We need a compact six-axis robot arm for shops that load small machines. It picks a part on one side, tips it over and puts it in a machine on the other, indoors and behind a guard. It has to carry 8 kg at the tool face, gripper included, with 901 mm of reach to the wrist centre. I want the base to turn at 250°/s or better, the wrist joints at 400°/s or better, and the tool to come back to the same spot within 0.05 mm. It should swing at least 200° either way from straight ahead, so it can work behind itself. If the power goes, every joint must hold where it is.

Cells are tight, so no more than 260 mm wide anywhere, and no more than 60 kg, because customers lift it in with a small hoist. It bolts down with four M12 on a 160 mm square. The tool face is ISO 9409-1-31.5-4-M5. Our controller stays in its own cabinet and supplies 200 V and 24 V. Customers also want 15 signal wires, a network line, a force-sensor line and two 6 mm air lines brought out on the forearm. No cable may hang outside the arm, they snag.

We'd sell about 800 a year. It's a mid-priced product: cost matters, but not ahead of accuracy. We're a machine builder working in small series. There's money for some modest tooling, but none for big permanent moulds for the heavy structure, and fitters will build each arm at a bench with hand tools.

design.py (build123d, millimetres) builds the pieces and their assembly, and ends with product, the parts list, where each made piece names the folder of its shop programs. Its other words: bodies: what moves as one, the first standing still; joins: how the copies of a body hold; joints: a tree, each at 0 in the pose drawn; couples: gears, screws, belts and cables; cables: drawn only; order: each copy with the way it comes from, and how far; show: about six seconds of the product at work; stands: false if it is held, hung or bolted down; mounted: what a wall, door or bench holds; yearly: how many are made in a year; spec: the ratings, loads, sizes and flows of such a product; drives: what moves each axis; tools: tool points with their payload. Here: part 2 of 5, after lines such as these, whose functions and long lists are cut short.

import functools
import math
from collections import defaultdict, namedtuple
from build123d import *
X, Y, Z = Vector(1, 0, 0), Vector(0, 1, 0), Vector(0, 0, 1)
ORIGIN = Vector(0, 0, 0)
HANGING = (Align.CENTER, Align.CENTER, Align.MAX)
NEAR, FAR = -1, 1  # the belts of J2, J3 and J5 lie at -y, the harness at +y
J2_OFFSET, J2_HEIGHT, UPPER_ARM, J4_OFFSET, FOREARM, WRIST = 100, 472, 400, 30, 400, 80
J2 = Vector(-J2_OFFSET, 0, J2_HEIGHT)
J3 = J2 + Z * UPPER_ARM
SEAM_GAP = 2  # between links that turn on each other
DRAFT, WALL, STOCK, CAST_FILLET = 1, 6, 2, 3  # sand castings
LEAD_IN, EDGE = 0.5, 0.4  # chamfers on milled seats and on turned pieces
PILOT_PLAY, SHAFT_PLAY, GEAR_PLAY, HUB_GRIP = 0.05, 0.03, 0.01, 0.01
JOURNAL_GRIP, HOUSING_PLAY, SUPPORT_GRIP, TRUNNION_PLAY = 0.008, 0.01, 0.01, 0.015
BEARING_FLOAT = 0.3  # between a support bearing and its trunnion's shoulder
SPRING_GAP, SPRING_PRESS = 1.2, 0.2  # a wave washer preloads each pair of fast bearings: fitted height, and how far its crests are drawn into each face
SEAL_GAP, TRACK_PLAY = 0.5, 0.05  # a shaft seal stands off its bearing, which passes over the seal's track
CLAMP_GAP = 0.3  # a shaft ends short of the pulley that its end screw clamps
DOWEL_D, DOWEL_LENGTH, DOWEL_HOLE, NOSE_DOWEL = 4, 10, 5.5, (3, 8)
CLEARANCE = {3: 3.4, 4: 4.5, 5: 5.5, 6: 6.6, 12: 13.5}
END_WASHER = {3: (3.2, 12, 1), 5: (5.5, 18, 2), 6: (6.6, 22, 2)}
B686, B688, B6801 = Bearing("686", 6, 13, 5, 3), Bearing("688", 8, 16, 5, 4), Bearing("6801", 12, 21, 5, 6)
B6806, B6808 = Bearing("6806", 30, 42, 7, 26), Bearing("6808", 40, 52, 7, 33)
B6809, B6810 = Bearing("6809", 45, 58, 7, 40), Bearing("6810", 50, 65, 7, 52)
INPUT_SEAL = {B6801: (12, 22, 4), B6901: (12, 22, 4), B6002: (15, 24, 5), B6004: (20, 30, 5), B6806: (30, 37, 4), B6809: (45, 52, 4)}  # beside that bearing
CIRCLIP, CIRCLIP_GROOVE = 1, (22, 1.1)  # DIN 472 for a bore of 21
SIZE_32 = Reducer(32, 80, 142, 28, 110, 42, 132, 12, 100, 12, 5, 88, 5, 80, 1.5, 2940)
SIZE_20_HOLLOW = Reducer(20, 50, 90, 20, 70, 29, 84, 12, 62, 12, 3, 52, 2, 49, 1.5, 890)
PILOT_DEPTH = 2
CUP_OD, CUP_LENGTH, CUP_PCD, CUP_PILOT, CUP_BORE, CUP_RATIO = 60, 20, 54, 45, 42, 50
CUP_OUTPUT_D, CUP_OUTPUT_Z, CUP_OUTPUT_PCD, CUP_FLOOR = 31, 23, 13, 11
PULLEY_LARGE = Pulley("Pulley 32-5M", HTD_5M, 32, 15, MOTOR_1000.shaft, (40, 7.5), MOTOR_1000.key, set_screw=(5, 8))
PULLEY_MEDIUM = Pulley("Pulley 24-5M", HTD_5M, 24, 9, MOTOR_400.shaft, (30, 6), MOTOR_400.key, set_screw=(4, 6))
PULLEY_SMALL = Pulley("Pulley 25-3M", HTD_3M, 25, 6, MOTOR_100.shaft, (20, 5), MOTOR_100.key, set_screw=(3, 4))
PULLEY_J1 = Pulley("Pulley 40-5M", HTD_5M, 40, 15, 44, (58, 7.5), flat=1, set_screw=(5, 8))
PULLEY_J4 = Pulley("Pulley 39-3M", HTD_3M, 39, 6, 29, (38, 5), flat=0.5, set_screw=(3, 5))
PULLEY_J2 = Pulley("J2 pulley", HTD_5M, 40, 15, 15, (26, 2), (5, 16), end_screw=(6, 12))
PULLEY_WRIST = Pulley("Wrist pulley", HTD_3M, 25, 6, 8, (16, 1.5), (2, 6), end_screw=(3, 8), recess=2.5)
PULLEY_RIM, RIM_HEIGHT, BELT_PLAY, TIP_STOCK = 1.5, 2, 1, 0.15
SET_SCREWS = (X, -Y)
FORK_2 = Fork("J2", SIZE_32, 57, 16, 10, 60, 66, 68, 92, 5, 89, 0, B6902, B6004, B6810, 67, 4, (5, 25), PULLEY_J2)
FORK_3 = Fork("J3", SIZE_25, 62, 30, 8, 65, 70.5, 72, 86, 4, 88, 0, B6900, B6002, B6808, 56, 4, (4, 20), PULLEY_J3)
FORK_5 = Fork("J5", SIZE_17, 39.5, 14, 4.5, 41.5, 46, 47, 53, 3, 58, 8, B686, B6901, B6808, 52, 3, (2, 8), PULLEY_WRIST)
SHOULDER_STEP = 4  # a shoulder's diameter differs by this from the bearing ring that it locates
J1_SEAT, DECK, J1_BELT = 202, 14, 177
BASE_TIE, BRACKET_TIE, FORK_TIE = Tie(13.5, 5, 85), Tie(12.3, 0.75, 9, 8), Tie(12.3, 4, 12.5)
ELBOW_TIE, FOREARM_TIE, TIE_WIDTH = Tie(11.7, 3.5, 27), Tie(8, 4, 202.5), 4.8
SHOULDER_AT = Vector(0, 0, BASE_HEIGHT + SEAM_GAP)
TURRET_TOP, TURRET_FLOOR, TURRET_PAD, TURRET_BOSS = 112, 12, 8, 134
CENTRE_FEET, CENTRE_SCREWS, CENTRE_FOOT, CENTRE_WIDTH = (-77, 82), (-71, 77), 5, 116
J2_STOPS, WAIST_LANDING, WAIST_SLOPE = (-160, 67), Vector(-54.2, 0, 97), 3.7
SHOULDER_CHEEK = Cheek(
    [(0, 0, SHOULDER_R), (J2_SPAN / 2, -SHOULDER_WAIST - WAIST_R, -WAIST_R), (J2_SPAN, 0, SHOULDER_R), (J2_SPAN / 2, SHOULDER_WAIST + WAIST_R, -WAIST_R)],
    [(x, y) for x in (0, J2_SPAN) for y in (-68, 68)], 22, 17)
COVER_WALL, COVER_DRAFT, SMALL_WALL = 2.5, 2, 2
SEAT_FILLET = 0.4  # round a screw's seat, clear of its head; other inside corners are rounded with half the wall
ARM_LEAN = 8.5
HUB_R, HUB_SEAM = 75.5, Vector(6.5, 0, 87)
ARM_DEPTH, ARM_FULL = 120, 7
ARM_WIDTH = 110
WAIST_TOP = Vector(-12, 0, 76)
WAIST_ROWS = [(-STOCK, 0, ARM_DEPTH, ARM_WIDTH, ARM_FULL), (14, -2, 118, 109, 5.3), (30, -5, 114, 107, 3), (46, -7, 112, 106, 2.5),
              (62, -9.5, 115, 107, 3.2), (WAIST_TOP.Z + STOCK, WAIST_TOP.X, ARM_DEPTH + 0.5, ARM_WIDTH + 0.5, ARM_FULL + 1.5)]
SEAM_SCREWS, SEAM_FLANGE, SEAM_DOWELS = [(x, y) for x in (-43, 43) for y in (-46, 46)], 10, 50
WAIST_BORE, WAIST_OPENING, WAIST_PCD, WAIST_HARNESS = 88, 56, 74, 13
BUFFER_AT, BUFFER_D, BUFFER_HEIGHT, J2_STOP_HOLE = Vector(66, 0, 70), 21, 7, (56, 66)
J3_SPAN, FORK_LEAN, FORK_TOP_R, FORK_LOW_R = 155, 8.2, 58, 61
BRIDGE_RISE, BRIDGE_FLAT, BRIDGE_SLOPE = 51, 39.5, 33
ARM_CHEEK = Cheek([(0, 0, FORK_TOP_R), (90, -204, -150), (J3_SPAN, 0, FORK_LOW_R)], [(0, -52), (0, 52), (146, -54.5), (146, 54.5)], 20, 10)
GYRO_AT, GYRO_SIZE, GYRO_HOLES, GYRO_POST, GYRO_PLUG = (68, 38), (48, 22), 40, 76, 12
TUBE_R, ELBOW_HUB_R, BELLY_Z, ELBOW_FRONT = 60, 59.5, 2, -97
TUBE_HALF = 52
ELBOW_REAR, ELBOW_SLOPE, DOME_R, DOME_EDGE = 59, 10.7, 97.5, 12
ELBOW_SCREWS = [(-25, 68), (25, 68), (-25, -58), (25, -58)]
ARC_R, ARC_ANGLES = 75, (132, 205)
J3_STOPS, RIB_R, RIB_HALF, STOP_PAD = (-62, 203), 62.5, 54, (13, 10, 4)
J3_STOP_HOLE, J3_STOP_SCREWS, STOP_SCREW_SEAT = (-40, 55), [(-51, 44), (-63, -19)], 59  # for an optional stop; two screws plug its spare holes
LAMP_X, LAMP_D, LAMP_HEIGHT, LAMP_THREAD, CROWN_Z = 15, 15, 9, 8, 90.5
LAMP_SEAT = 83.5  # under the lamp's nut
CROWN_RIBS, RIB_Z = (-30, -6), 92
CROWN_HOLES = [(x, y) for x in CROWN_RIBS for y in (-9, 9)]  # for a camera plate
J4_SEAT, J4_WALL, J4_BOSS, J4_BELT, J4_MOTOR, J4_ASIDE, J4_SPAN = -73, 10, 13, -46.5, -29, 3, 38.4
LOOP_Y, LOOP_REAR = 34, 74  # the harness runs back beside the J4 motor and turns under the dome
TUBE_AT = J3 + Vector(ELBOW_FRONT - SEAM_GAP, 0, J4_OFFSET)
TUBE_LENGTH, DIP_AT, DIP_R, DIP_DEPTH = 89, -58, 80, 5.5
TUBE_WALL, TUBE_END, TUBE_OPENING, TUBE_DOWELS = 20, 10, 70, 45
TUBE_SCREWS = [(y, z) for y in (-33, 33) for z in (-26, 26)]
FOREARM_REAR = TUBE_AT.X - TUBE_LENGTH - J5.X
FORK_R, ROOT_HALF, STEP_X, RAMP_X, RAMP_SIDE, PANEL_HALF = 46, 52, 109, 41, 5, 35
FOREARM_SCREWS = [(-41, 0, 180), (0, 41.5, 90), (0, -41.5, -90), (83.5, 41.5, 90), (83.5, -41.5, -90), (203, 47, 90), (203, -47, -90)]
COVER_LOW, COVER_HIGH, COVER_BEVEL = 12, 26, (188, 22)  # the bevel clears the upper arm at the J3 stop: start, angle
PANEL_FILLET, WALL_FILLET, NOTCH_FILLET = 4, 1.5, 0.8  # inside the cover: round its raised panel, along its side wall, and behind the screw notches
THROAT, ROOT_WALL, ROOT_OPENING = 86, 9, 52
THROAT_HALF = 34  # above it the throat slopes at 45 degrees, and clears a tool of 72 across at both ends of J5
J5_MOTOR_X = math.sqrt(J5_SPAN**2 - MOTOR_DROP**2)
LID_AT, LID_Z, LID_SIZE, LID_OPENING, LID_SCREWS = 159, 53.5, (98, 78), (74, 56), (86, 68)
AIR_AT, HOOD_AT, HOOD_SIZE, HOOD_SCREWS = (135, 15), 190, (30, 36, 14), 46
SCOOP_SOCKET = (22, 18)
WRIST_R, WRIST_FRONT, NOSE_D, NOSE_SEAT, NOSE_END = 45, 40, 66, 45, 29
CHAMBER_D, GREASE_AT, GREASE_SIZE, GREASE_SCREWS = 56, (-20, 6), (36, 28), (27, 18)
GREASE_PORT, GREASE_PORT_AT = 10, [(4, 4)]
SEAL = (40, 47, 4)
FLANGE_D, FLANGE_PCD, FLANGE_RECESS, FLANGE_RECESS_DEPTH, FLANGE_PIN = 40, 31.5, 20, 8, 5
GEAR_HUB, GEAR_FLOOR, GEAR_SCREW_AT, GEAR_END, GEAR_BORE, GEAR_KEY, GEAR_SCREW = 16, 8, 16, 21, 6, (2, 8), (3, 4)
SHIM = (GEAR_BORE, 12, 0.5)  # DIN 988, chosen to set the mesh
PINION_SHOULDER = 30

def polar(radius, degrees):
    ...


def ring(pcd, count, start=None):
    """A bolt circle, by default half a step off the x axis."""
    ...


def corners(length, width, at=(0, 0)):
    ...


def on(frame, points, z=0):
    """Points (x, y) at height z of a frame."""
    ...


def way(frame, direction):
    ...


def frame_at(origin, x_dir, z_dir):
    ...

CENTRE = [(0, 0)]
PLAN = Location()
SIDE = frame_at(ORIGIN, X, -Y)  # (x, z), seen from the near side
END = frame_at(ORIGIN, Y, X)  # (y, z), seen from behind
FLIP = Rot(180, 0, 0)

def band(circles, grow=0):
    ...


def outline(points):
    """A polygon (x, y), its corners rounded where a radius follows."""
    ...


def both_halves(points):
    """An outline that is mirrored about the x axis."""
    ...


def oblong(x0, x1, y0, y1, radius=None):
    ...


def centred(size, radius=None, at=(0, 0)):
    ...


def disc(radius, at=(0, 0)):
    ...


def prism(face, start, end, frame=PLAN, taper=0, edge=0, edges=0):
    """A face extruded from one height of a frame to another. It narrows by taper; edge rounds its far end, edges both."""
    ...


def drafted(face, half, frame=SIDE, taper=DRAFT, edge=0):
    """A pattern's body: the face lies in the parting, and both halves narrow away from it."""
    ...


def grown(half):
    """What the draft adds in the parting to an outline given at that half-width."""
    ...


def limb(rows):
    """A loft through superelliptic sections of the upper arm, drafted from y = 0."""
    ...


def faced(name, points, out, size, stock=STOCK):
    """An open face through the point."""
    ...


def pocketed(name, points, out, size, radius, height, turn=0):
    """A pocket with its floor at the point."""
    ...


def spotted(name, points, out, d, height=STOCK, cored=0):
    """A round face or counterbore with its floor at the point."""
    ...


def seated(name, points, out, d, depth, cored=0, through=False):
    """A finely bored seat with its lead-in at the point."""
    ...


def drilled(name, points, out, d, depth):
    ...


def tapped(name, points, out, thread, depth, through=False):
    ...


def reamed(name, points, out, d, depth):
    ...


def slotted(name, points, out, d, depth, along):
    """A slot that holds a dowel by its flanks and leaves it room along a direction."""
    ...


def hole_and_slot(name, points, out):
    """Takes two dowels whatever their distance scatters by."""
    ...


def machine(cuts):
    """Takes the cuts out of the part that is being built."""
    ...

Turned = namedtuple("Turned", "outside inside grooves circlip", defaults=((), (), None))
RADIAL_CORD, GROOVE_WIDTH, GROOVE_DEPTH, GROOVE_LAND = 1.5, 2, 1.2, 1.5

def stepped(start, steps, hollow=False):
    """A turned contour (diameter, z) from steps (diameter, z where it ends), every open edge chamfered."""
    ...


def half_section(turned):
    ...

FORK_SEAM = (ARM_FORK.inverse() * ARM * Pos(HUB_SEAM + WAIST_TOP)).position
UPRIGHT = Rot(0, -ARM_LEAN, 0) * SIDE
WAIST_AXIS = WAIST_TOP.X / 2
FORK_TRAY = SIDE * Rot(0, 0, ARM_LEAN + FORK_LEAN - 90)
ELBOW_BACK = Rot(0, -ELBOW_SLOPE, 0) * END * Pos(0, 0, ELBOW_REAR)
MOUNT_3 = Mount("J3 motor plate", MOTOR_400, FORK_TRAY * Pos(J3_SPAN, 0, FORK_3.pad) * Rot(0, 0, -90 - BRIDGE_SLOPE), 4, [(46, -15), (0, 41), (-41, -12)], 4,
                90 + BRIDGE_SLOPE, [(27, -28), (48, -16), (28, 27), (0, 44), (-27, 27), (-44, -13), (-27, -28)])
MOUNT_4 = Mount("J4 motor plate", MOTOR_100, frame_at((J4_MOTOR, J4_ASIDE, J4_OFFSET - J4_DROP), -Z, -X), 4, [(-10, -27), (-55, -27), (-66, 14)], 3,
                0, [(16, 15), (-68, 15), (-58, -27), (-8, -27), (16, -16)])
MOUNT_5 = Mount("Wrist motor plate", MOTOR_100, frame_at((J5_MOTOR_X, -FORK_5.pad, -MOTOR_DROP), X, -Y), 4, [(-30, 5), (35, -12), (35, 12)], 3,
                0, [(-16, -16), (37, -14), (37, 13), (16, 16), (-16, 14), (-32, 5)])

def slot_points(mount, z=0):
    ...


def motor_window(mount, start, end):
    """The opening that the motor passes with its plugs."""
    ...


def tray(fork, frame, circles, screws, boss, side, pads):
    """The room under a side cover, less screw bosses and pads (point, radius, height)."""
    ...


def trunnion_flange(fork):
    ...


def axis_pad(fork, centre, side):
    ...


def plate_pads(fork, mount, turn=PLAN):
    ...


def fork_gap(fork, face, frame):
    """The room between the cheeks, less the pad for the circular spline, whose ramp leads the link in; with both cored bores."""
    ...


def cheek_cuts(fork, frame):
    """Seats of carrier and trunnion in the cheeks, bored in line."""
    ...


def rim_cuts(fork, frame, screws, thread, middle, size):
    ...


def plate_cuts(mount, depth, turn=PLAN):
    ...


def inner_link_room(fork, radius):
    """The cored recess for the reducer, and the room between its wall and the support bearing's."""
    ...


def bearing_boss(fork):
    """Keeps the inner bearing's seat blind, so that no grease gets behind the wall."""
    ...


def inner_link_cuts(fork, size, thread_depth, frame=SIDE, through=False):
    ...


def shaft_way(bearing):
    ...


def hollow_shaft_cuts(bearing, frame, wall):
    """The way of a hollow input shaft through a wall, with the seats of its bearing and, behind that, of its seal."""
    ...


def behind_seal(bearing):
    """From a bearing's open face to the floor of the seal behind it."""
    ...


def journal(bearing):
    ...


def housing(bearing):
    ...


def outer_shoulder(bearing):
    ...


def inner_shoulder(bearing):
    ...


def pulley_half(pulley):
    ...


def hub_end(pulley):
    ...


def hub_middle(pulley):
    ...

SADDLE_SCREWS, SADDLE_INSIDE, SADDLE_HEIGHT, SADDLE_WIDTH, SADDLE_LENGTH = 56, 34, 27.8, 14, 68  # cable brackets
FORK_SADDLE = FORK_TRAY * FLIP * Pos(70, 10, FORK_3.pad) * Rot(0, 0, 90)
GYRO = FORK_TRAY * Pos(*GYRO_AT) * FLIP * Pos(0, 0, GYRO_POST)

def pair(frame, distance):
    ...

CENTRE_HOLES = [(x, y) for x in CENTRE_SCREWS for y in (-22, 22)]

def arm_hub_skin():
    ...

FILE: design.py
@functools.cache
def arm_hub_room():
    with BuildPart() as room:
        add(inner_link_room(FORK_2, 59))
        add(prism(disc(HUB_R - 8), -4, -44, SIDE, edges=CAST_FILLET))
        add(prism(centred((62, 42), 12, (HUB_SEAM.X, 19)), 20, HUB_SEAM.Z + 2 * STOCK))
        add(bearing_boss(FORK_2), mode=Mode.SUBTRACT)
    return room.part


ARM_HUB_CUTS = [
    *inner_link_cuts(FORK_2, 2 * HUB_R + 4, 13.5, UPRIGHT),
    spotted("adjustable J2 stop", on(SIDE, [J2_STOP_HOLE], ARM_WIDTH / 2 - 4), -Y, 10, 4),
    tapped("adjustable J2 stop", on(SIDE, [J2_STOP_HOLE], ARM_WIDTH / 2 - 4), -Y, 8, 12),
    faced("seam", [HUB_SEAM], Z, (ARM_DEPTH + 4, ARM_WIDTH + 4)),
    tapped("seam screws", on(Pos(HUB_SEAM), SEAM_SCREWS), Z, 6, 12),
    reamed("seam dowels", on(Pos(HUB_SEAM), [(WAIST_AXIS, s * SEAM_DOWELS) for s in (-1, 1)]), Z, DOWEL_D, DOWEL_LENGTH / 2),
    spotted("buffer seat", [BUFFER_AT], X, BUFFER_D + 1, 3),
    tapped("buffer stud", [BUFFER_AT], X, 5, 10),
]


def make_arm_hub():
    with BuildPart() as hub:
        add(arm_hub_skin())
        add(arm_hub_room(), mode=Mode.SUBTRACT)
        machine(ARM_HUB_CUTS)
    return hub.part


@functools.cache
def arm_waist_skin():
    return limb(WAIST_ROWS)


@functools.cache
def arm_waist_room():
    with BuildPart() as room:
        add(prism(disc(WAIST_BORE / 2, (WAIST_AXIS, 0)), -2 * STOCK, WAIST_TOP.Z - SEAM_FLANGE - STOCK))
        add(prism(disc(WAIST_OPENING / 2, (WAIST_AXIS, 0)), 0, WAIST_TOP.Z + 2 * STOCK))
    return room.part


WAIST_JOINT = Pos(WAIST_AXIS, 0, WAIST_TOP.Z)
SEAM_PINS = [(0, s * SEAM_DOWELS) for s in (-1, 1)]
ARM_WAIST_CUTS = [
    faced("lower seam", [ORIGIN], -Z, (ARM_DEPTH + 4, ARM_WIDTH + 4)),
    spotted("inner flange", on(WAIST_JOINT, CENTRE, -SEAM_FLANGE), -Z, WAIST_BORE - 1, cored=WAIST_OPENING),
    drilled("lower seam screws", on(PLAN, SEAM_SCREWS), -Z, CLEARANCE[6], SEAM_FLANGE),
    *hole_and_slot("lower dowel", on(Pos(WAIST_AXIS, 0), SEAM_PINS), -Z),
    faced("upper seam", [WAIST_TOP], Z, (ARM_DEPTH + 4, ARM_WIDTH + 4)),
    drilled("upper seam screws", on(WAIST_JOINT, ring(WAIST_PCD, 6)), Z, CLEARANCE[6], SEAM_FLANGE),
    *hole_and_slot("upper dowel", on(WAIST_JOINT, SEAM_PINS), Z),
    *(pocketed("screw scallops", [Vector(x + math.copysign(8, x), y - side * 6, SEAM_FLANGE + 16) for x, y in SEAM_SCREWS if y * side > 0], Y * side, (34, 32), 3.5, 15)
      for side in (NEAR, FAR)),
]


def make_arm_waist():
    with BuildPart() as waist:
        add(arm_waist_skin())
        add(arm_waist_room(), mode=Mode.SUBTRACT)
        machine(ARM_WAIST_CUTS)
    return waist.part


J3_MOTOR = on(FORK_TRAY, [(J3_SPAN, 0)])[0]
FORK_JOINT = Pos(FORK_SEAM - X * (WAIST_TOP.X - WAIST_AXIS))
FORK_LASHING = Pos(FORK_SEAM) * Pos(-HUB_SEAM.X - WAIST_TOP.X, WAIST_HARNESS, FORK_TIE.at) * Rot(0, 0, -90)


@functools.cache
def arm_fork_skin():
    with BuildPart() as skin:
        add(drafted(band(ARM_CHEEK.circles, grown(FORK_3.rim)), FORK_3.rim + STOCK, FORK_TRAY))
        add(limb([(FORK_SEAM.Z - STOCK, FORK_SEAM.X, ARM_DEPTH, ARM_WIDTH, ARM_FULL), (J3_MOTOR.Z, J3_MOTOR.X - 1.5, ARM_DEPTH, ARM_WIDTH + 20, ARM_FULL)]))
    return skin.part


def bridge(inset):
    """The round back of the bridge between the cheeks, which clears the elbow's dome, with a flat for the forearm folded back."""
    flat = Pos(J3_SPAN, 0) * Rot(0, 0, -BRIDGE_SLOPE) * oblong(inset - BRIDGE_FLAT, 150, -150, 150)
    return (disc(67 - inset, (J3_SPAN + 67 - BRIDGE_RISE, 0)) & flat).face()


# Each pad's frame stands on the rib, with x along the radius and z toward the end of the arc that lands on it.
STOP_PADS = [UPRIGHT * Rot(0, 0, end - stop) * Pos(RIB_R, 0, RIB_HALF + STOP_PAD[1] / 2) * Rot(tilt, 0, 0) * Pos(0, 0, -STOP_PAD[2])
             for end, stop, tilt in zip(reversed(ARC_ANGLES), J3_STOPS, (90, -90))]


@functools.cache
def arm_fork_room():
    rib = [(p.X, p.Z) for p in on(STOP_PADS[0], [(0, 0), (60, 0)]) + on(STOP_PADS[1], [(60, 0), (0, 0)])]
    with BuildPart() as room:
        add(prism(disc(FORK_LOW_R - WALL, (J3_SPAN, 0)) & bridge(WALL), -61, 61, FORK_TRAY))
        add(prism(centred((92, 94), 14, (FORK_SEAM.X - 4, 0)), J3_MOTOR.Z - 10, FORK_SEAM.Z + 12, edge=CAST_FILLET))
        add(prism(disc(WAIST_OPENING / 2), -2 * STOCK, 20, FORK_JOINT))
        add(prism(disc(FORK_TIE.post, (-FORK_TIE.bundle - FORK_TIE.post, 0)), -8, TIE_WIDTH + 3, FORK_LASHING), mode=Mode.SUBTRACT)
        add(fork_gap(FORK_3, (oblong(-64, J3_SPAN - 2, -66, 66) - bridge(0)).face(), FORK_TRAY) - prism(outline(rib), RIB_HALF, FORK_3.floor, SIDE))
        add(tray(FORK_3, FORK_TRAY, ARM_CHEEK.circles, ARM_CHEEK.screws, 6, NEAR, [axis_pad(FORK_3, ORIGIN, NEAR), *plate_pads(FORK_3, MOUNT_3)]))
        posts = [(p, 5, p.Y) for p in pair(FORK_SADDLE, SADDLE_SCREWS)] + [(p, 3.5, p.Y) for p in pair(GYRO, GYRO_HOLES)]
        add(tray(FORK_3, FORK_TRAY, ARM_CHEEK.circles, ARM_CHEEK.screws, 6, FAR, [axis_pad(FORK_3, ORIGIN, FAR), *posts]))
        add(motor_window(MOUNT_3, 6, -30))
        add(prism((disc(44, (J3_SPAN + 6, 0)) & bridge(WALL)).face(), -40, -FORK_3.pad - 6, FORK_TRAY))  # the harness's way
    return room.part


ARM_FORK_CUTS = [
    *rim_cuts(FORK_3, FORK_TRAY, ARM_CHEEK.screws, 4, J3_MOTOR / 2, (175, 280)),
    *cheek_cuts(FORK_3, UPRIGHT),
    *plate_cuts(MOUNT_3, 11),
    spotted("posts", pair(FORK_SADDLE, SADDLE_SCREWS), Y, 13),
    spotted("gyro board posts", pair(GYRO, GYRO_HOLES), Y, 13),
    tapped("cable bracket screws", pair(FORK_SADDLE, SADDLE_SCREWS), Y, 4, FORK_3.pad - FORK_3.gap, through=True),
    tapped("gyro board screws", pair(GYRO, GYRO_HOLES), Y, 3, 6),
    faced("seam", [FORK_SEAM], -Z, (ARM_DEPTH + 4, ARM_WIDTH + 4)),
    tapped("seam screws", on(FORK_JOINT, ring(WAIST_PCD, 6)), -Z, 6, 12, through=True),
    reamed("seam dowels", on(FORK_JOINT, SEAM_PINS), -Z, DOWEL_D, DOWEL_LENGTH / 2),
]


def make_arm_fork():
    with BuildPart() as fork:
        add(arm_fork_skin())
        add(arm_fork_room(), mode=Mode.SUBTRACT)
        machine(ARM_FORK_CUTS)
    return fork.part


def flatted(face, near, far):
    return (face & oblong(-near, far, -200, 200)).face()


def belly(inset=0):
    return band([(0, BELLY_Z, TUBE_R - inset), (0, J4_OFFSET, TUBE_R - inset)])


@functools.cache
def elbow_skin():
    arc = disc(ARC_R + grown(FORK_3.half)) & outline([(0, 0), *(tuple(polar(140, a + stock))[:2] for a, stock in zip(ARC_ANGLES, (-2.5, 2.5)))])
    with BuildPart() as skin:
        add(prism(flatted(disc(TUBE_R, (0, J4_OFFSET)), TUBE_HALF, TUBE_HALF), ELBOW_FRONT - STOCK, 0, END))
        add(prism(flatted(belly(), TUBE_HALF, TUBE_HALF), 0, 90, END))
        split(bisect_by=Plane(ELBOW_BACK * Pos(0, 0, STOCK)), keep=Keep.BOTTOM)
        add(drafted(disc(ELBOW_HUB_R), FORK_3.half + STOCK, SIDE * Rot(0, 0, 90)))
        add(prism(arc.face(), 0, FORK_3.half + STOCK, SIDE, taper=DRAFT))
        add(prism(arc.face(), 0, -20, SIDE, taper=DRAFT))
        add(drafted(oblong(LAMP_X - 11, LAMP_X + 11, 70, CROWN_Z + STOCK), 11))
        add([drafted(oblong(x - 5.5, x + 5.5, 70, RIB_Z + STOCK), 15) for x in CROWN_RIBS])
    return skin.part


ELBOW_LASHING = frame_at((ELBOW_TIE.at, LOOP_Y, 0), -Z, X) * Rot(0, 0, -30)


@functools.cache
def elbow_room():
    wall, far, inset = FORK_3.seat - FORK_3.wall, TUBE_HALF - WALL, WALL - 0.5
    with BuildPart() as room:
        add(prism(flatted(disc(TUBE_R - inset, (0, J4_OFFSET)), wall, far), J4_SEAT + J4_WALL, 0, END))
        add(prism(flatted(belly(inset), wall, far), 0, 90, END))
        split(bisect_by=Plane(ELBOW_BACK * Pos(0, 0, 2 * STOCK)), keep=Keep.BOTTOM)
        add(prism(disc(ELBOW_HUB_R - WALL), wall, -far, SIDE))
        add([prism(disc(5.5, p), 10, -10, ELBOW_BACK) for p in ELBOW_SCREWS], mode=Mode.SUBTRACT)
        add(prism(disc(10, (LAMP_X, 0)), LAMP_SEAT, CROWN_Z), mode=Mode.SUBTRACT)
        add(inner_link_room(FORK_3, 40))
        add([prism(disc(5, p), MOUNT_4.thickness - STOCK, 40, MOUNT_4.frame) for p in MOUNT_4.slots], mode=Mode.SUBTRACT)
        add(prism(disc(SIZE_20_HOLLOW.od / 2 - STOCK, (0, J4_OFFSET)), ELBOW_FRONT - 2 * STOCK, J4_SEAT - STOCK, END))
        add([bearing_boss(FORK_3), prism(disc(B6806.od / 2 + 3, (0, J4_OFFSET)), J4_SEAT, J4_SEAT + J4_BOSS, END)], mode=Mode.SUBTRACT)
        add(prism(disc(shaft_way(B6806) / 2 - STOCK, (0, J4_OFFSET)), ELBOW_FRONT, J4_SEAT + J4_BOSS + 1, END))
        finger = -ELBOW_TIE.bundle - ELBOW_TIE.post
        add(prism(disc(ELBOW_TIE.post, (finger, 0)), -3, 10, ELBOW_LASHING), mode=Mode.SUBTRACT)
        add(prism(band([(finger, 0, ELBOW_TIE.post), (finger - 6, 10, ELBOW_TIE.post + 2)]), 9, 16, ELBOW_LASHING), mode=Mode.SUBTRACT)
    return room.part


J4_FRAME = frame_at((J4_SEAT, 0, J4_OFFSET), Z, -X)
J4_PORT = J4_BELT + hub_middle(PULLEY_J4)
ELBOW_CUTS = [
    *inner_link_cuts(FORK_3, 2 * ARC_R + 4, FORK_3.wall, through=True),
    *(pocketed("end of the stop arc", on(SIDE * Rot(0, 0, angle), [(RIB_R + 8.5, side * 4)], TUBE_HALF + 0.5), -Y, (24, 8), 3.5, FORK_3.half - TUBE_HALF, angle)
      for angle, side in zip(ARC_ANGLES, (-1, 1))),
    *(pocketed("corner of the stop arc", on(SIDE * Rot(0, 0, angle) * Pos(ARC_R, 0) * Rot(0, 0, side * 45), [(4 - LEAD_IN, 0)], TUBE_HALF + 0.5), -Y, (8, 12), 3.5,
               FORK_3.half - TUBE_HALF, angle + side * 45) for angle, side in zip(ARC_ANGLES, (-1, 1))),
    spotted("adjustable J3 stop", on(SIDE, [J3_STOP_HOLE], TUBE_HALF - 0.5), -Y, 10.5),
    spotted("stop screws", on(SIDE, J3_STOP_SCREWS, STOP_SCREW_SEAT), -Y, 10.5, FORK_3.half - STOP_SCREW_SEAT),
    tapped("adjustable J3 stop", on(SIDE, [J3_STOP_HOLE], TUBE_HALF - 0.5), -Y, 6, 10),
    tapped("stop screws", on(SIDE, J3_STOP_SCREWS, STOP_SCREW_SEAT), -Y, 5, 8),
    faced("front face", on(END, [(0, J4_OFFSET)], ELBOW_FRONT), -X, (2 * TUBE_HALF + 4, 2 * TUBE_R + 4)),
    seated("J4 reducer recess", on(END, [(0, J4_OFFSET)], ELBOW_FRONT), -X, SIZE_20_HOLLOW.od, J4_SEAT - ELBOW_FRONT, SIZE_20_HOLLOW.od - 2 * STOCK),
    *hollow_shaft_cuts(B6806, J4_FRAME, J4_BOSS),
    tapped("J4 flexspline screws", on(J4_FRAME, ring(SIZE_20_HOLLOW.outer_pcd, SIZE_20_HOLLOW.outer_count)), -X, SIZE_20_HOLLOW.screw, 6.5),
    spotted("motor plate posts", slot_points(MOUNT_4, MOUNT_4.thickness), X, 12),
    tapped("motor plate screws", slot_points(MOUNT_4, MOUNT_4.thickness), X, MOUNT_4.screw, 8),
    faced("crown", [Vector(-4, 0, RIB_Z)], Z, (72, 34)),
    pocketed("lamp seat", [Vector(LAMP_X, 0, CROWN_Z)], Z, (26, 36), 4.5, STOCK),
    tapped("camera plate", on(PLAN, CROWN_HOLES, RIB_Z), Z, 4, 9, through=True),
    drilled("lamp", [Vector(LAMP_X, 0, CROWN_Z)], Z, LAMP_THREAD + 0.2, CROWN_Z - LAMP_SEAT),
    tapped("port over the J4 pulley's set screws", [Vector(J4_PORT, 0, J4_OFFSET + TUBE_R)], Z, 6, WALL, through=True),
    faced("cover seat", on(ELBOW_BACK, [(0, 5)]), way(ELBOW_BACK, Z), (2 * TUBE_HALF + 4, 160)),
    tapped("cover screws", on(ELBOW_BACK, ELBOW_SCREWS), way(ELBOW_BACK, Z), 3, 5.5),
]


def make_elbow():
    with BuildPart() as elbow:
        add(elbow_skin())
        add(elbow_room(), mode=Mode.SUBTRACT)
        machine(ELBOW_CUTS)
    return elbow.part


@functools.cache
def forearm_tube_skin():
    dip = disc(DIP_R + grown(TUBE_R), (DIP_AT, TUBE_R - DIP_DEPTH + DIP_R))
    with BuildPart() as skin:
        add(prism(flatted(disc(TUBE_R), TUBE_HALF, TUBE_HALF), -TUBE_LENGTH - STOCK, STOCK, END))
        for side in (NEAR, FAR):  # the dip behind the connector hood
            add(prism(dip, side * TUBE_R, 0, SIDE, taper=DRAFT), mode=Mode.SUBTRACT)
    return skin.part


@functools.cache
def forearm_tube_room():
    section = disc(TUBE_R - WALL) & oblong(WALL - TUBE_HALF, TUBE_HALF - WALL, -TUBE_R, TUBE_R - DIP_DEPTH - WALL)
    with BuildPart() as room:
        add(prism(section.face(), -TUBE_END, TUBE_END - TUBE_LENGTH, END))
        add(prism(disc(TUBE_OPENING / 2 + 2), 0, -TUBE_WALL - STOCK, END), mode=Mode.SUBTRACT)
        add(prism(disc(TUBE_OPENING / 2), -30, -TUBE_LENGTH - 2 * STOCK, END))
        add(prism(disc(J4_SLEEVE.od / 2 - STOCK), 2 * STOCK, -30, END))
    return room.part


# Cable sleeves keep the harness off the fast hollow shafts. z = 0 is the flange's open face.
Sleeve = namedtuple("Sleeve", "od wall length flange thickness pcd")
J1_SLEEVE, J4_SLEEVE, SLEEVE_DRAFT = Sleeve(34, 1.5, 110, 78, 2, 69), Sleeve(24, 1.1, 82, 54, 1.6, 48), 0.52
J4_FACE = J3.X + J4_SEAT - SIZE_20_HOLLOW.length - TUBE_AT.X
TUBE_SEAL = J4_FACE - SPRING_GAP - behind_seal(B6806)
TUBE_PINS = [(s * TUBE_DOWELS, 0) for s in (-1, 1)]
FOREARM_TUBE_CUTS = [
    faced("rear face", [ORIGIN], X, (2 * TUBE_HALF + 4, 2 * TUBE_R + 4)),
    seated("circular spline pilot", [ORIGIN], X, SIZE_20_HOLLOW.spline, -J4_FACE),
    seated("input bearing", [X * J4_FACE], X, housing(B6806), B6806.width + SPRING_GAP),
    seated("input seal", [X * (J4_FACE - B6806.width - SPRING_GAP)], X, INPUT_SEAL[B6806][1], behind_seal(B6806) - B6806.width),
    seated("sleeve", [X * TUBE_SEAL], X, J4_SLEEVE.od, TUBE_WALL + TUBE_SEAL + 3, J4_SLEEVE.od - 2 * STOCK, through=True),
    drilled("circular spline screws", on(END, ring(SIZE_20_HOLLOW.inner_pcd, SIZE_20_HOLLOW.inner_count), J4_FACE), X, CLEARANCE[3], TUBE_WALL + J4_FACE + STOCK),
    faced("front face", [X * -TUBE_LENGTH], -X, (2 * TUBE_HALF + 4, 2 * TUBE_R + 4)),
    spotted("screw seat", [X * -TUBE_WALL], -X, TUBE_OPENING - 1),
    tapped("sleeve screws", on(END, ring(J4_SLEEVE.pcd, 4, 0), -TUBE_WALL), -X, 3, 5.5),
    tapped("forearm screws", on(END, TUBE_SCREWS, -TUBE_LENGTH), -X, 5, 10, through=True),
    reamed("forearm dowels", on(END, TUBE_PINS, -TUBE_LENGTH), -X, DOWEL_D, DOWEL_LENGTH / 2),
]


def make_forearm_tube():
    with BuildPart() as tube:
        add(forearm_tube_skin())
        add(forearm_tube_room(), mode=Mode.SUBTRACT)
        machine(FOREARM_TUBE_CUTS)
    return tube.part


def forearm_circles(rear, corner):
    lower = [(THROAT + 2, -FORK_R - 20, -20), (STEP_X + 6, 30 - ROOT_HALF, 30), (rear - corner, corner - ROOT_HALF, corner)]
    return [(0, 0, FORK_R), *lower, *((x, -y, r) for x, y, r in reversed(lower))]


@functools.cache
def forearm_skin():
    with BuildPart() as skin:
        add(drafted(band(forearm_circles(FOREARM_REAR + STOCK, 1), grown(FORK_5.rim)), FORK_5.rim + STOCK))
        add(drafted(oblong(LID_AT - LID_SIZE[0] / 2 - 1, LID_AT + LID_SIZE[0] / 2 + 1, 40, LID_Z + STOCK), LID_SIZE[1] / 2 + 1))
    return skin.part


@functools.cache
def forearm_room():
    inside, rear = FORK_5.floor - WALL, FOREARM_REAR - ROOT_WALL - STOCK
    with BuildPart() as room:
        add(prism(both_halves([(THROAT + WALL, 2.5 - THROAT_HALF, 3), (THROAT + WALL + 13.5, -45, 6), (rear, -45, 4)]), -inside, inside, SIDE))
        add(fork_gap(FORK_5, both_halves([(-52, -54), (THROAT + 54 - THROAT_HALF, -54), (THROAT, -THROAT_HALF)]), SIDE))
        for side, turn in ((NEAR, PLAN), (FAR, FLIP)):
            pads = [axis_pad(FORK_5, ORIGIN, side), *plate_pads(FORK_5, MOUNT_5, turn)]
            add(tray(FORK_5, SIDE, forearm_circles(FOREARM_REAR - 5, 9), FOREARM_SCREWS, 4.5, side, pads))
        add(prism(oblong(J5_MOTOR_X - 23, J5_MOTOR_X + 28, -43, 43, 4), -FORK_5.rim, FORK_5.rim, SIDE))  # windows for both motors
        add(prism(oblong(170, 196, -34, 34, 8), -FORK_5.rim, FORK_5.rim, SIDE))  # and for the harness
        add(prism(centred(LID_OPENING, 6, (LID_AT, 0)), 30, LID_Z + 2 * STOCK))
        add(prism(disc(ROOT_OPENING / 2), rear - 5, FOREARM_REAR + 2 * STOCK, END))
        finger = -FOREARM_TIE.bundle - FOREARM_TIE.post
        add(prism(disc(FOREARM_TIE.post, (0, finger)), FOREARM_TIE.at - 4, FOREARM_REAR + STOCK, END), mode=Mode.SUBTRACT)
        add(prism(oblong(-7, 7, -ROOT_OPENING / 2 - 1, finger), FOREARM_REAR - 4, FOREARM_REAR + STOCK, END), mode=Mode.SUBTRACT)
    return room.part

FOREARM_CUTS = [
    *rim_cuts(FORK_5, SIDE, FOREARM_SCREWS, 3, X * (FOREARM_REAR - FORK_R) / 2, (FOREARM_REAR + FORK_R + 10, 2 * ROOT_HALF + 4)),
    *cheek_cuts(FORK_5, SIDE),
    *plate_cuts(MOUNT_5, 7),
    *plate_cuts(MOUNT_5, 7, FLIP),
    faced("rear face", [X * FOREARM_REAR], X, (2 * FORK_5.rim + 8, 2 * ROOT_HALF + 6), 3),
    drilled("forearm screws", on(END, TUBE_SCREWS, FOREARM_REAR), X, CLEARANCE[5], ROOT_WALL + STOCK),
    *hole_and_slot("dowel", on(END, TUBE_PINS, FOREARM_REAR), X),
    *(pocketed("screw seats", [Vector(FOREARM_REAR - ROOT_WALL - 7, y - side * 5, z) for y, z in TUBE_SCREWS if y * side > 0], Y * side, (14, 17), 3.5, 25) for side in (NEAR, FAR)),
    drilled("driver holes", on(END, TUBE_SCREWS, THROAT), -X, 11, WALL + 2),
    faced("lid seat", [Vector(LID_AT, 0, LID_Z)], Z, (LID_SIZE[0] + 6, LID_SIZE[1] + 6)),
    tapped("lid screws", on(PLAN, corners(*LID_SCREWS, (LID_AT, 0)), LID_Z), Z, 3, 5.5),
]


def make_forearm():
    with BuildPart() as forearm:
        add(forearm_skin())
        add(forearm_room(), mode=Mode.SUBTRACT)
        machine(FOREARM_CUTS)
    return forearm.part


@functools.cache
def wrist_body_skin():
    block = band([(0, 0, WRIST_R), (2 - WRIST_FRONT, WRIST_R - 2, 2), (2 - WRIST_FRONT, 2 - WRIST_R, 2)])
    with BuildPart() as skin:
        add(drafted(block, FORK_5.half + STOCK))
        add(drafted(disc(WRIST_R - 1), FORK_5.half + STOCK))
        add(prism(disc(NOSE_D / 2), -20, -60, END) & drafted(oblong(-NOSE_SEAT - STOCK, 0, -WRIST_R, WRIST_R), WRIST_R))
    return skin.part


@functools.cache
def wrist_body_room():
    with BuildPart() as room:
        add(inner_link_room(FORK_5, CHAMBER_D / 2))
        add(bearing_boss(FORK_5), mode=Mode.SUBTRACT)
    return room.part


J6_FRAME = frame_at(X * -NOSE_SEAT, Y, -X)
GREASE_FACE = frame_at((*GREASE_AT, STOCK - WRIST_R), X, -Z)
# Six screws hold the J6 unit, clear of the J5 reducer's recess; its pilot centres it, and two dowels in its radial slots carry the torque.
NOSE_SCREWS, NOSE_PINS = [p for start in (67.5, 90, 112.5) for p in ring(CUP_PCD, 2, start)], ring(CUP_PCD, 2, 45)
WRIST_BODY_CUTS = [
    *inner_link_cuts(FORK_5, 2 * WRIST_R + 4, 7.5),
    spotted("room for the pinion", on(SIDE, CENTRE, FORK_5.seat - FORK_5.wall + STOCK), Y, 40),
    faced("nose seat", on(J6_FRAME, CENTRE), -X, (NOSE_D + 4, NOSE_D + 4)),
    seated("J6 reducer pilot", on(J6_FRAME, CENTRE), -X, CUP_PILOT, PILOT_DEPTH + 0.5),
    drilled("pinion shaft", on(J6_FRAME, CENTRE, -PILOT_DEPTH - 0.5), -X, outer_shoulder(B688), 18),
    seated("pinion bearing", on(J6_FRAME, CENTRE, -PILOT_DEPTH - 0.5), -X, housing(B688), NOSE_SEAT - PILOT_DEPTH - 0.5 - PINION_SHOULDER, outer_shoulder(B688)),
    reamed("nose dowels", on(J6_FRAME, NOSE_PINS), -X, NOSE_DOWEL[0], NOSE_DOWEL[1] / 2),
    tapped("nose screws", on(J6_FRAME, NOSE_SCREWS), -X, 3, 10),
    faced("grease cover seat", on(GREASE_FACE, [(7, GREASE_AT[1])]), -Z, (58, 2 * FORK_5.half + 8)),
    drilled("grease port", on(GREASE_FACE, GREASE_PORT_AT), -Z, GREASE_PORT, 26),
    tapped("grease cover screws", on(GREASE_FACE, corners(*GREASE_SCREWS)), -Z, 3, 7),
]


def make_wrist_body():
    with BuildPart() as wrist:
        add(wrist_body_skin())
        add(wrist_body_room(), mode=Mode.SUBTRACT)
        machine(WRIST_BODY_CUTS)
    return wrist.part


# ================================================================ Mouldings: an outer form less the same form a wall smaller

def notches(screws, radius, seat, height):
    """Open notches for screws (x, y, outward angle), down to their seats."""
    wide = radius + (height - seat) * math.tan(math.radians(1.5))
    slot = prism(band([(0, 0, wide), (25, 0, wide)]), height, seat, taper=1.5, edge=SEAT_FILLET)
    return [Pos(x, y) * Rot(0, 0, angle) * slot for x, y, angle in screws]


def creases(form, *tools):
    """The sharp edges above a form's rim; where tools are named, only those that they left."""
    sides, skins = defaultdict(list), [tool.shell() for tool in tools]
    for face in form.faces():
        for edge in face.edges():
            sides[edge].append(face.normal_at(edge @ 0.5))
    sharp = [edge for edge, normals in sides.items() if (edge @ 0.5).Z > 0.01 and normals[0].get_angle(normals[-1]) > 15]
    return [edge for edge in sharp if not skins or any(skin.distance_to(edge @ 0.5) < 1e-3 for skin in skins)]


def screw_holes(screws, thread, wall):
    return [prism(disc(CLEARANCE[thread] / 2, p), 0, wall) for p in screws]


def side_cover_form(cheek, inset):
    screws = [(x, y, math.copysign(90, y)) for x, y in cheek.screws]
    with BuildPart() as form:
        add(prism(band(cheek.circles, -inset), 0, cheek.height - inset, taper=COVER_DRAFT, edge=cheek.edge - inset))
        add(notches(screws, 4.3 + inset, -1 if inset else COVER_WALL, cheek.height + 1), mode=Mode.SUBTRACT)
        if inset:
            fillet(creases(form), inset / 2)
    return form.part


def side_cover(cheek):
    with BuildPart() as cover:
        add(side_cover_form(cheek, 0))
        add(side_cover_form(cheek, COVER_WALL), mode=Mode.SUBTRACT)
        add(screw_holes(cheek.screws, 4, COVER_WALL), mode=Mode.SUBTRACT)
    return cover.part


def make_shoulder_cover():
    return side_cover(SHOULDER_CHEEK)


def make_arm_belt_cover():
    return side_cover(ARM_CHEEK)


def make_arm_cable_cover():
    with BuildPart() as cover:
        add(side_cover(ARM_CHEEK))
        mirror(about=Plane.XZ, mode=Mode.REPLACE)
    return cover.part


def elbow_cover_form(inset):
    """A barrel about J3, trimmed to the elbow's section."""
    half, top = TUBE_HALF - 0.3 - inset, DOME_R - inset
    lean = math.tan(math.radians(COVER_DRAFT))
    foot, crown = half + ELBOW_REAR * lean, half - (top - ELBOW_REAR) * lean
    plan = band([(0, -10, TUBE_R), (0, 20.5, TUBE_R)], -inset)
    screws = [(x, y, math.degrees(math.atan2(y - max(min(y, 20), -10), x))) for x, y in ELBOW_SCREWS]
    with BuildPart() as form:
        revolve(Pos(0, 1, -ELBOW_REAR) * outline([(-foot, 0), (foot, 0), (crown, top, DOME_EDGE - inset), (-crown, top, DOME_EDGE - inset)]), Axis((0, 1, -ELBOW_REAR), X), 180)
        add(prism(plan, 0, 45, taper=8), mode=Mode.INTERSECT)
        add(notches(screws, 3.4 + inset, -1 if inset else SMALL_WALL, 42), mode=Mode.SUBTRACT)
        if inset:
            fillet(creases(form), inset / 2)
    return form.part


def make_elbow_cover():
    with BuildPart() as cover:
        add(elbow_cover_form(0))
        add(elbow_cover_form(SMALL_WALL), mode=Mode.SUBTRACT)
        add(screw_holes(ELBOW_SCREWS, 3, SMALL_WALL), mode=Mode.SUBTRACT)
    return cover.part


def forearm_cover_form(inset):
    """Low over the fork and high over the motors; one half ramps up, the other is scooped for a socket."""
    low, high = COVER_LOW - inset, COVER_HIGH - inset
    plan = band(forearm_circles(FOREARM_REAR - SEAM_GAP, 5), -inset)
    panel, bevel = PANEL_HALF - 0.4 * inset, Pos(COVER_BEVEL[0] - 0.2 * inset, high) * Rot(0, 0, -COVER_BEVEL[1])
    with BuildSketch() as ramp:
        with BuildLine():
            TangentArc((RAMP_X, low), (STEP_X + 1 + 0.3 * inset, high + 0.4), tangent=(1, 0))
            Polyline((STEP_X + 1 + 0.3 * inset, high + 0.4), (STEP_X, 40), (-60, 40), (-60, low), (RAMP_X, low))
        make_face()
    roof = prism(outline([(-panel - 30, high - 30), (panel + 30, high - 30), (panel, high), (-panel, high)]), -55, 215, END)
    scoop = oblong(-70, STEP_X + inset + 0.6, RAMP_SIDE - inset - 0.6, 70, 1.5 + inset)
    walls, slots = prism(plan, 0, high + 1, taper=COVER_DRAFT), notches(FOREARM_SCREWS, 3.3 + inset, -1 if inset else SMALL_WALL, COVER_HIGH + 1)
    with BuildPart() as form:
        add(roof)
        add(prism(ramp.sketch.face(), -70, 70, SIDE), mode=Mode.SUBTRACT)
        add(prism(bevel * oblong(-5, 40, 0, 30), -70, 70, SIDE), mode=Mode.SUBTRACT)
        if inset:
            fillet([edge for edge in creases(form) if 0 < (edge @ 0.5).X < FOREARM_REAR], PANEL_FILLET)
            step = prism(scoop, low + 18, -10, taper=COVER_DRAFT)
            add(step, mode=Mode.SUBTRACT)
            fillet([edge for edge in creases(form, step) if (edge @ 0.5).Z > low / 2], inset / 2)
            add(prism(outline([(-panel, high - 30), (panel + 30, high - 30), (panel + high - low, low, inset), (-panel, low)]), -55, 150, END))  # under the scoop
            add(walls, mode=Mode.INTERSECT)
            fillet(creases(form, walls), WALL_FILLET)
            add(slots, mode=Mode.SUBTRACT)
            fillet(creases(form, *slots), NOTCH_FILLET)
        else:
            add(walls, mode=Mode.INTERSECT)
            add(prism(scoop, low + 18, low, taper=COVER_DRAFT, edge=SMALL_WALL / 2), mode=Mode.SUBTRACT)
            add(slots, mode=Mode.SUBTRACT)
    return form.part


SCOOP_FACE = Pos(STEP_X, SCOOP_SOCKET[0], COVER_LOW) * Rot(0, COVER_DRAFT, 0) * frame_at((-0.03, 0, SCOOP_SOCKET[1] - COVER_LOW), Y, -X)
FOREARM_COVER_CUTS = [drilled("socket", on(SCOOP_FACE, CENTRE), way(SCOOP_FACE, Z), 8.2, SMALL_WALL)]


def make_forearm_cover():
    with BuildPart() as cover:
        add(forearm_cover_form(0))
        add(forearm_cover_form(SMALL_WALL), mode=Mode.SUBTRACT)
        add(screw_holes(FOREARM_SCREWS, 3, SMALL_WALL), mode=Mode.SUBTRACT)
        machine(FOREARM_COVER_CUTS)
    return cover.part


def sleeve_form(size, inset):
    """The flanged tube; with an inset, its bore. Both mouths are belled."""
    root, throat = (size.od - 0.1) / 2 - inset, size.length - 2 * size.wall
    tip = root - (throat - size.thickness) * math.tan(math.radians(SLEEVE_DRAFT))
    foot = [(root + inset, 0), (root + 0.3 * inset, 0.3 * size.thickness)] if inset else [(size.flange / 2, 0), (size.flange / 2, size.thickness)]
    neck = (root, size.thickness) if inset else (root, size.thickness, size.wall / 2)
    lip = [] if inset else [(tip - 0.05, size.length, 0.25 * size.wall), (tip - 0.7 * size.wall, size.length, 0.4 * size.wall), (tip - size.wall, throat)]
    with BuildPart() as form:
        revolve(SIDE * outline([(0, 0), *foot, neck, (tip, throat), *lip, (0, throat)]), Axis.Z)
    return form.part


def sleeve_screws(size):
    return ring(size.pcd, 4, 0)


def cable_sleeve(size):
    with BuildPart() as sleeve:
        add(sleeve_form(size, 0))
        add(sleeve_form(size, size.wall), mode=Mode.SUBTRACT)
        add(screw_holes(sleeve_screws(size), 3, size.thickness), mode=Mode.SUBTRACT)
    return sleeve.part


def make_j1_cable_sleeve():
    return cable_sleeve(J1_SLEEVE)


def make_j4_cable_sleeve():
    return cable_sleeve(J4_SLEEVE)


# ================================================================ Sawn from aluminium sections

# The centre cover arches over the J2 motor. Its sloping top is the anvil of the J2 buffer, and bears 5.6 kN at peak torque.
ANVIL = Pos(J2 - SHOULDER_AT - Z * TURRET_TOP) * Rot(0, ARM_LEAN + J2_STOPS[1], 0) * Pos(BUFFER_AT + X * BUFFER_HEIGHT) * END
CENTRE_SECTION = [(CENTRE_FEET[0], 0, 0.5), (-59, 0, 0.5), (-59, 15, 8), (-27, 42, 12), (2, 45, 20), (30, 31, 40), (61, 0, 0.5), (CENTRE_FEET[1], 0, 0.5),
                  (CENTRE_FEET[1], CENTRE_FOOT, 0.5), (70, CENTRE_FOOT, 2), (36, 40, 40), *((p.X, p.Z, 3) for p in on(ANVIL, [(0, 13), (0, -13)])),
                  (-66, 19, 8), (-66, CENTRE_FOOT, 1), (CENTRE_FEET[0], CENTRE_FOOT, 0.5)]
CENTRE_COVER_CUTS = [drilled("foot screws", on(PLAN, CENTRE_HOLES, CENTRE_FOOT), Z, CLEARANCE[4], CENTRE_FOOT)]


def make_centre_cover():
    with BuildPart() as cover:
        extrude(SIDE * outline(CENTRE_SECTION), CENTRE_WIDTH / 2, both=True)
        machine(CENTRE_COVER_CUTS)
    return cover.part


# The air manifold hangs under the forearm's lid, and turns both air lines up to their elbows. Ports: M5 pneumatic.
MANIFOLD_SIZE, MANIFOLD_OUTLET, AIR_THREAD, AIR_STUD = (20, 44, 10), -4, 5, 3.5
AIR_OUTLETS = [(MANIFOLD_OUTLET, s * AIR_AT[1]) for s in (-1, 1)]
AIR_INLETS = [Vector(MANIFOLD_SIZE[0] / 2, y, -MANIFOLD_SIZE[2] / 2) for _, y in AIR_OUTLETS]
MANIFOLD_SCREWS = [(2, -5), (2, 5)]
AIR_MANIFOLD_CUTS = [
    tapped("outlets", on(PLAN, AIR_OUTLETS), Z, AIR_THREAD, AIR_STUD + 1.5),
    tapped("lid screws", on(PLAN, MANIFOLD_SCREWS), Z, 3, 5.5),
    tapped("inlets", AIR_INLETS, X, AIR_THREAD, AIR_STUD + 1.5),
    drilled("passages", AIR_INLETS, X, 3, MANIFOLD_SIZE[0] / 2 - MANIFOLD_OUTLET - 1),
]


def make_air_manifold():
    with BuildPart() as manifold:
        Box(*MANIFOLD_SIZE, align=HANGING)
        machine(AIR_MANIFOLD_CUTS)
    return manifold.part


# ================================================================ Turned pieces, all hidden but nose and flange

def carrier_turning(unit, bearing, pad, flange, bore=None):
    """Passes through the link into the circular spline, where its O-ring seals; holds the outer input bearing and the shaft seal. z as in the reducer."""
    start, top, (_, seal, width) = unit.length - unit.recess, pad + flange, INPUT_SEAL[bearing]
    behind = [(seal, start + SPRING_GAP + behind_seal(bearing)), (bore, top)] if bore else [(seal - 3, top - width), (seal, top)]
    return Turned(stepped(start, [(unit.pilot - PILOT_PLAY, pad), (unit.spline, top)]),
                  stepped(start, [(housing(bearing), start + bearing.width + SPRING_GAP), *behind], hollow=True), [(unit.pilot - 2 * GROOVE_DEPTH, start + GROOVE_LAND)])


def carrier_holes(unit, top, flange):
    return drilled("circular spline screws", on(PLAN, ring(unit.inner_pcd, unit.inner_count), top), Z, CLEARANCE[unit.screw], flange)


def fork_carrier(fork):
    pad = fork.pad - fork.seat
    return carrier_turning(fork.reducer, fork.outer, pad, fork.flange), [carrier_holes(fork.reducer, pad + fork.flange, fork.flange)]


def fork_trunnion(fork, start=None, inside=None, circlip=None):
    """Carries the support bearing from the far cheek. z runs from the joint's middle."""
    bearing, top = fork.support, fork.pad + fork.flange
    start = start or fork.half - bearing.width
    outside = [(bearing.bore - TRUNNION_PLAY, fork.half + BEARING_FLOAT), (bearing.bore + SHOULDER_STEP - PILOT_PLAY, fork.pad), (trunnion_flange(fork), top)]
    turning = Turned(stepped(start, outside), stepped(start, inside or [(bearing.bore - 8, top)], hollow=True), circlip=circlip)
    return turning, [drilled("flange screws", on(PLAN, ring(fork.trunnion_pcd, 4), top), Z, CLEARANCE[fork.trunnion_screw], fork.flange)]


def key_floor(d, key):
    return d / 2 - 0.6 * key[0]


def keyway_floor(d, key):
    return key_floor(d, key) + key[0] + 0.2


def keyseat(d, key, middle):
    return pocketed("keyseat, DIN 6885", [Vector(key_floor(d, key), 0, middle)], X, key, key[0] / 2, 0.6 * key[0])


def keyway(d, key, start, end):
    return prism(oblong(0, keyway_floor(d, key), -key[0] / 2, key[0] / 2), start, end)


def pulley_faces(pulley, belt):
    """Where a clamped pulley meets the shaft's shoulder and the end washer. Its hub faces outward, unless the washer lies in a recess."""
    half = pulley_half(pulley)
    return (belt + hub_end(pulley), belt + half - pulley.recess) if pulley.recess else (belt - half, belt - hub_end(pulley))


def pulley_end(bearing, pulley, belt):
    """Steps and cuts of a shaft's outer end: the seal's track, and the pulley's keyed seat with its end thread."""
    (shoulder, face), (thread, length) = pulley_faces(pulley, belt), pulley.end_screw
    end = face - CLAMP_GAP
    return ([(bearing.bore - TRACK_PLAY, shoulder), (pulley.bore - SHAFT_PLAY, end)],
            [keyseat(pulley.bore, pulley.key, (shoulder + end) / 2), tapped("end screw and puller", [Z * end], Z, thread, length)])


def input_shaft(inner, outer, key, start, wave_end, collar_end, steps, cuts):
    """Inner journal, keyed seat of the wave generator, collar and outer journal; more steps and cuts follow. z as in the reducer."""
    first = [(journal(inner), start), (inner.bore + 2 + HUB_GRIP, wave_end), (inner_shoulder(outer), collar_end), (journal(outer), collar_end + outer.width)]
    return Turned(stepped(start - inner.width, first + steps)), [keyseat(inner.bore + 2, key, (start + wave_end) / 2), *cuts]


def wave_end(unit):
    return unit.length - unit.recess - 2


def fork_shaft(fork):
    end = wave_end(fork.reducer)
    return input_shaft(fork.inner, fork.outer, fork.key, fork.boss, end, end + 2, *pulley_end(fork.outer, fork.pulley, fork.belt - fork.seat))


def cross_shaft_turning():
    (first, second), (steps, cuts) = CROSS_BEARINGS, pulley_end(B6801, PULLEY_WRIST, FORK_5.belt)
    middle = [(journal(B6801), first + B6801.width), (inner_shoulder(B6801), second), (journal(B6801), second + B6801.width)]
    return Turned(stepped(GEAR_FLOOR, [(GEAR_BORE - GEAR_PLAY, GEAR_SHOULDER), *middle, *steps])), [keyseat(GEAR_BORE, GEAR_KEY, GEAR_KEY_AT), *cuts]


J1_PAD = SHOULDER_AT.Z + TURRET_PAD - J1_SEAT
J1_TOP = J1_PAD + FORK_2.flange
CROSS_TOP = FORK_5.pad + FORK_5.flange
# Each mitre gear's thrust goes through its shaft to the far bearing and a shoulder; the wave washer lies at the near bearing.
GEAR_SHOULDER, GEAR_KEY_AT, J6_KEY, J6_WAVE = GEAR_END + SHIM[2], GEAR_SCREW_AT - 1, (2, 6), 10
CROSS_START, CIRCLIP_AT = 23, 24.5
CROSS_BEARINGS = CIRCLIP_AT + CIRCLIP + SPRING_GAP, CROSS_TOP - behind_seal(B6801) - 1
J6_APEX = CUP_FLOOR + NOSE_SEAT
J6_COLLAR = J6_APEX - PINION_SHOULDER - SPRING_GAP - B688.width
SEAL_SEAT, NOSE_SCREW_SEAT, FLANGE_END = 25, 26, WRIST - NOSE_SEAT

J1_CARRIER = (carrier_turning(SIZE_32, B6809, J1_PAD, FORK_2.flange, J1_SLEEVE.od),
              [carrier_holes(SIZE_32, J1_TOP, FORK_2.flange), tapped("sleeve screws", on(PLAN, sleeve_screws(J1_SLEEVE), J1_TOP), Z, 3, 6)])
J2_CARRIER, J3_CARRIER, J5_CARRIER = (fork_carrier(fork) for fork in (FORK_2, FORK_3, FORK_5))
J2_SHAFT, J3_SHAFT, J5_SHAFT = (fork_shaft(fork) for fork in (FORK_2, FORK_3, FORK_5))
J2_TRUNNION, J3_TRUNNION = fork_trunnion(FORK_2), fork_trunnion(FORK_3)
J5_TRUNNION = fork_trunnion(FORK_5, CROSS_START, [(housing(B6801), CROSS_BEARINGS[1] + B6801.width), (outer_shoulder(B6801) - 1, CROSS_TOP - INPUT_SEAL[B6801][2]),
                                                  (INPUT_SEAL[B6801][1], CROSS_TOP)], CIRCLIP_AT)
J6_SHAFT = input_shaft(B686, B688, J6_KEY, 0, J6_WAVE, J6_COLLAR, [(B688.bore - TRACK_PLAY, J6_APEX - GEAR_SHOULDER), (GEAR_BORE - GEAR_PLAY, J6_APEX - GEAR_FLOOR)],
                       [keyseat(GEAR_BORE, GEAR_KEY, J6_APEX - GEAR_KEY_AT)])
CROSS_SHAFT = cross_shaft_turning()
WRIST_NOSE = (Turned(stepped(0.2, [(NOSE_D, NOSE_END)]), stepped(0.2, [(CUP_OD, CUP_LENGTH), (SEAL[1], SEAL_SEAT), (FLANGE_D + 1, NOSE_END)], hollow=True)),
              [spotted("counterbores", on(PLAN, NOSE_SCREWS, NOSE_SCREW_SEAT), Z, 6, NOSE_END - NOSE_SCREW_SEAT),
               drilled("nose screws", on(PLAN, NOSE_SCREWS, NOSE_SCREW_SEAT), Z, CLEARANCE[3], NOSE_SCREW_SEAT - CUP_LENGTH)])
# Four screws hold the flange on the J6 output's pilot, and two dowels in radial slots carry its torque.
OUTPUT_PINS = ring(CUP_OUTPUT_PCD, 6)[1::3]
OUTPUT_SCREWS = [p for p in ring(CUP_OUTPUT_PCD, 6) if p not in OUTPUT_PINS]
RECESS_FLOOR = FLANGE_END - FLANGE_RECESS_DEPTH
TOOL_FLANGE = (Turned(stepped(CUP_OUTPUT_Z - PILOT_DEPTH, [(FLANGE_D - 0.02, FLANGE_END)]),
                      stepped(CUP_OUTPUT_Z - PILOT_DEPTH, [(CUP_OUTPUT_D, CUP_OUTPUT_Z), (7, FLANGE_END - FLANGE_RECESS_DEPTH), (FLANGE_RECESS, FLANGE_END)], hollow=True)),
               [tapped("tool screws", on(PLAN, ring(FLANGE_PCD, 4), FLANGE_END), Z, 5, 7), reamed("tool pin", on(PLAN, [(0, -FLANGE_PCD / 2)], FLANGE_END), Z, FLANGE_PIN, 6),
                drilled("output screws", on(PLAN, OUTPUT_SCREWS, RECESS_FLOOR), Z, CLEARANCE[3], RECESS_FLOOR - CUP_OUTPUT_Z),
                slotted("output dowel slots", on(PLAN, OUTPUT_PINS, RECESS_FLOOR), Z, DOWEL_D, RECESS_FLOOR - CUP_OUTPUT_Z + 0.5, Vector(OUTPUT_PINS[0]))])


def turned_piece(turning, cuts):
    with BuildPart() as piece:
        revolve(half_section(turning), Axis.Z)
        for d, z in turning.grooves:
            revolve(SIDE * oblong(d / 2, d / 2 + 2 * GROOVE_DEPTH, z, z + GROOVE_WIDTH), Axis.Z, mode=Mode.SUBTRACT)
        if turning.circlip:
            add(prism(disc(CIRCLIP_GROOVE[0] / 2), turning.circlip, turning.circlip + CIRCLIP_GROOVE[1]), mode=Mode.SUBTRACT)
        machine(cuts)
    return piece.part


def make_j1_carrier():
    return turned_piece(*J1_CARRIER)


def make_j2_carrier():
    return turned_piece(*J2_CARRIER)


def make_j3_carrier():
    return turned_piece(*J3_CARRIER)


def make_j5_carrier():
    return turned_piece(*J5_CARRIER)


def make_j2_trunnion():
    return turned_piece(*J2_TRUNNION)


def make_j3_trunnion():
    return turned_piece(*J3_TRUNNION)


def make_j5_trunnion():
    return turned_piece(*J5_TRUNNION)


def make_j2_shaft():
    return turned_piece(*J2_SHAFT)


def make_j3_shaft():
    return turned_piece(*J3_SHAFT)


def make_j5_shaft():
    return turned_piece(*J5_SHAFT)


def make_j6_shaft():
    return turned_piece(*J6_SHAFT)


def make_cross_shaft():
    return turned_piece(*CROSS_SHAFT)


def make_wrist_nose():
    return turned_piece(*WRIST_NOSE)


def make_tool_flange():
    return turned_piece(*TOOL_FLANGE)


# ---------------------------------------------------------------- Pulleys for HTD belts

def tip_radius(pulley):
    return pulley.count * pulley.tooth.pitch / math.tau - pulley.tooth.cord


def tooth_circles(pulley):
    """The toothed outline as a band: each groove has a rounded tip, a leaning flank and a round root, and the same again."""
    tooth, tip = pulley.tooth, tip_radius(pulley)
    root, flank = X * (tip - tooth.depth + tooth.groove / 2), polar(1, tooth.flank)
    foot = root + polar(tooth.groove / 2 + tooth.tip, tooth.flank + 90)
    corner = foot + flank * (math.sqrt(foot.dot(flank) ** 2 - foot.length**2 + (tip - tooth.tip) ** 2) - foot.dot(flank))
    side = corner.get_angle(X)
    groove = [(corner.length, -side, tooth.tip), (root.X, 0, -tooth.groove / 2), (corner.length, side, tooth.tip)]
    return [(*tuple(polar(reach, 360 * k / pulley.count + angle))[:2], r) for k in range(pulley.count) for reach, angle, r in groove]


def pulley_blank(pulley):
    half, tip, start, hub = pulley_half(pulley), tip_radius(pulley), hub_end(pulley), pulley.hub[0]
    outside = [(hub, -half - PULLEY_RIM), (2 * round(tip + RIM_HEIGHT), -half), (round(2 * (tip + TIP_STOCK), 1), half)]
    inside = [(pulley.bore, half - pulley.recess), *([(END_WASHER[pulley.end_screw[0]][1] + 1, half)] if pulley.recess else [])]
    holes = [tapped("set screw", [out * hub / 2 + Z * hub_middle(pulley)], out, pulley.set_screw[0], (hub - pulley.bore) / 2 + 0.5, through=True)
             for out in SET_SCREWS if pulley.set_screw]
    return Turned(stepped(start, outside), stepped(start, inside, hollow=True)), holes


def toothed_pulley(pulley):
    (turning, cuts), half = pulley_blank(pulley), pulley_half(pulley)
    with BuildPart() as wheel:
        revolve(half_section(turning), Axis.Z)
        extrude(disc(tip_radius(pulley) + 1) - band(tooth_circles(pulley)), half, both=True, mode=Mode.SUBTRACT)
        if pulley.key:
            add(keyway(pulley.bore, pulley.key, hub_end(pulley), half), mode=Mode.SUBTRACT)
        machine(cuts)
    return wheel.part


def make_pulley_40_5m():
    return toothed_pulley(PULLEY_J1)


def make_pulley_32_5m():
    return toothed_pulley(PULLEY_LARGE)


def make_pulley_24_5m():
    return toothed_pulley(PULLEY_MEDIUM)


def make_pulley_39_3m():
    return toothed_pulley(PULLEY_J4)


def make_pulley_25_3m():
    return toothed_pulley(PULLEY_SMALL)


def make_j2_pulley():
    return toothed_pulley(PULLEY_J2)
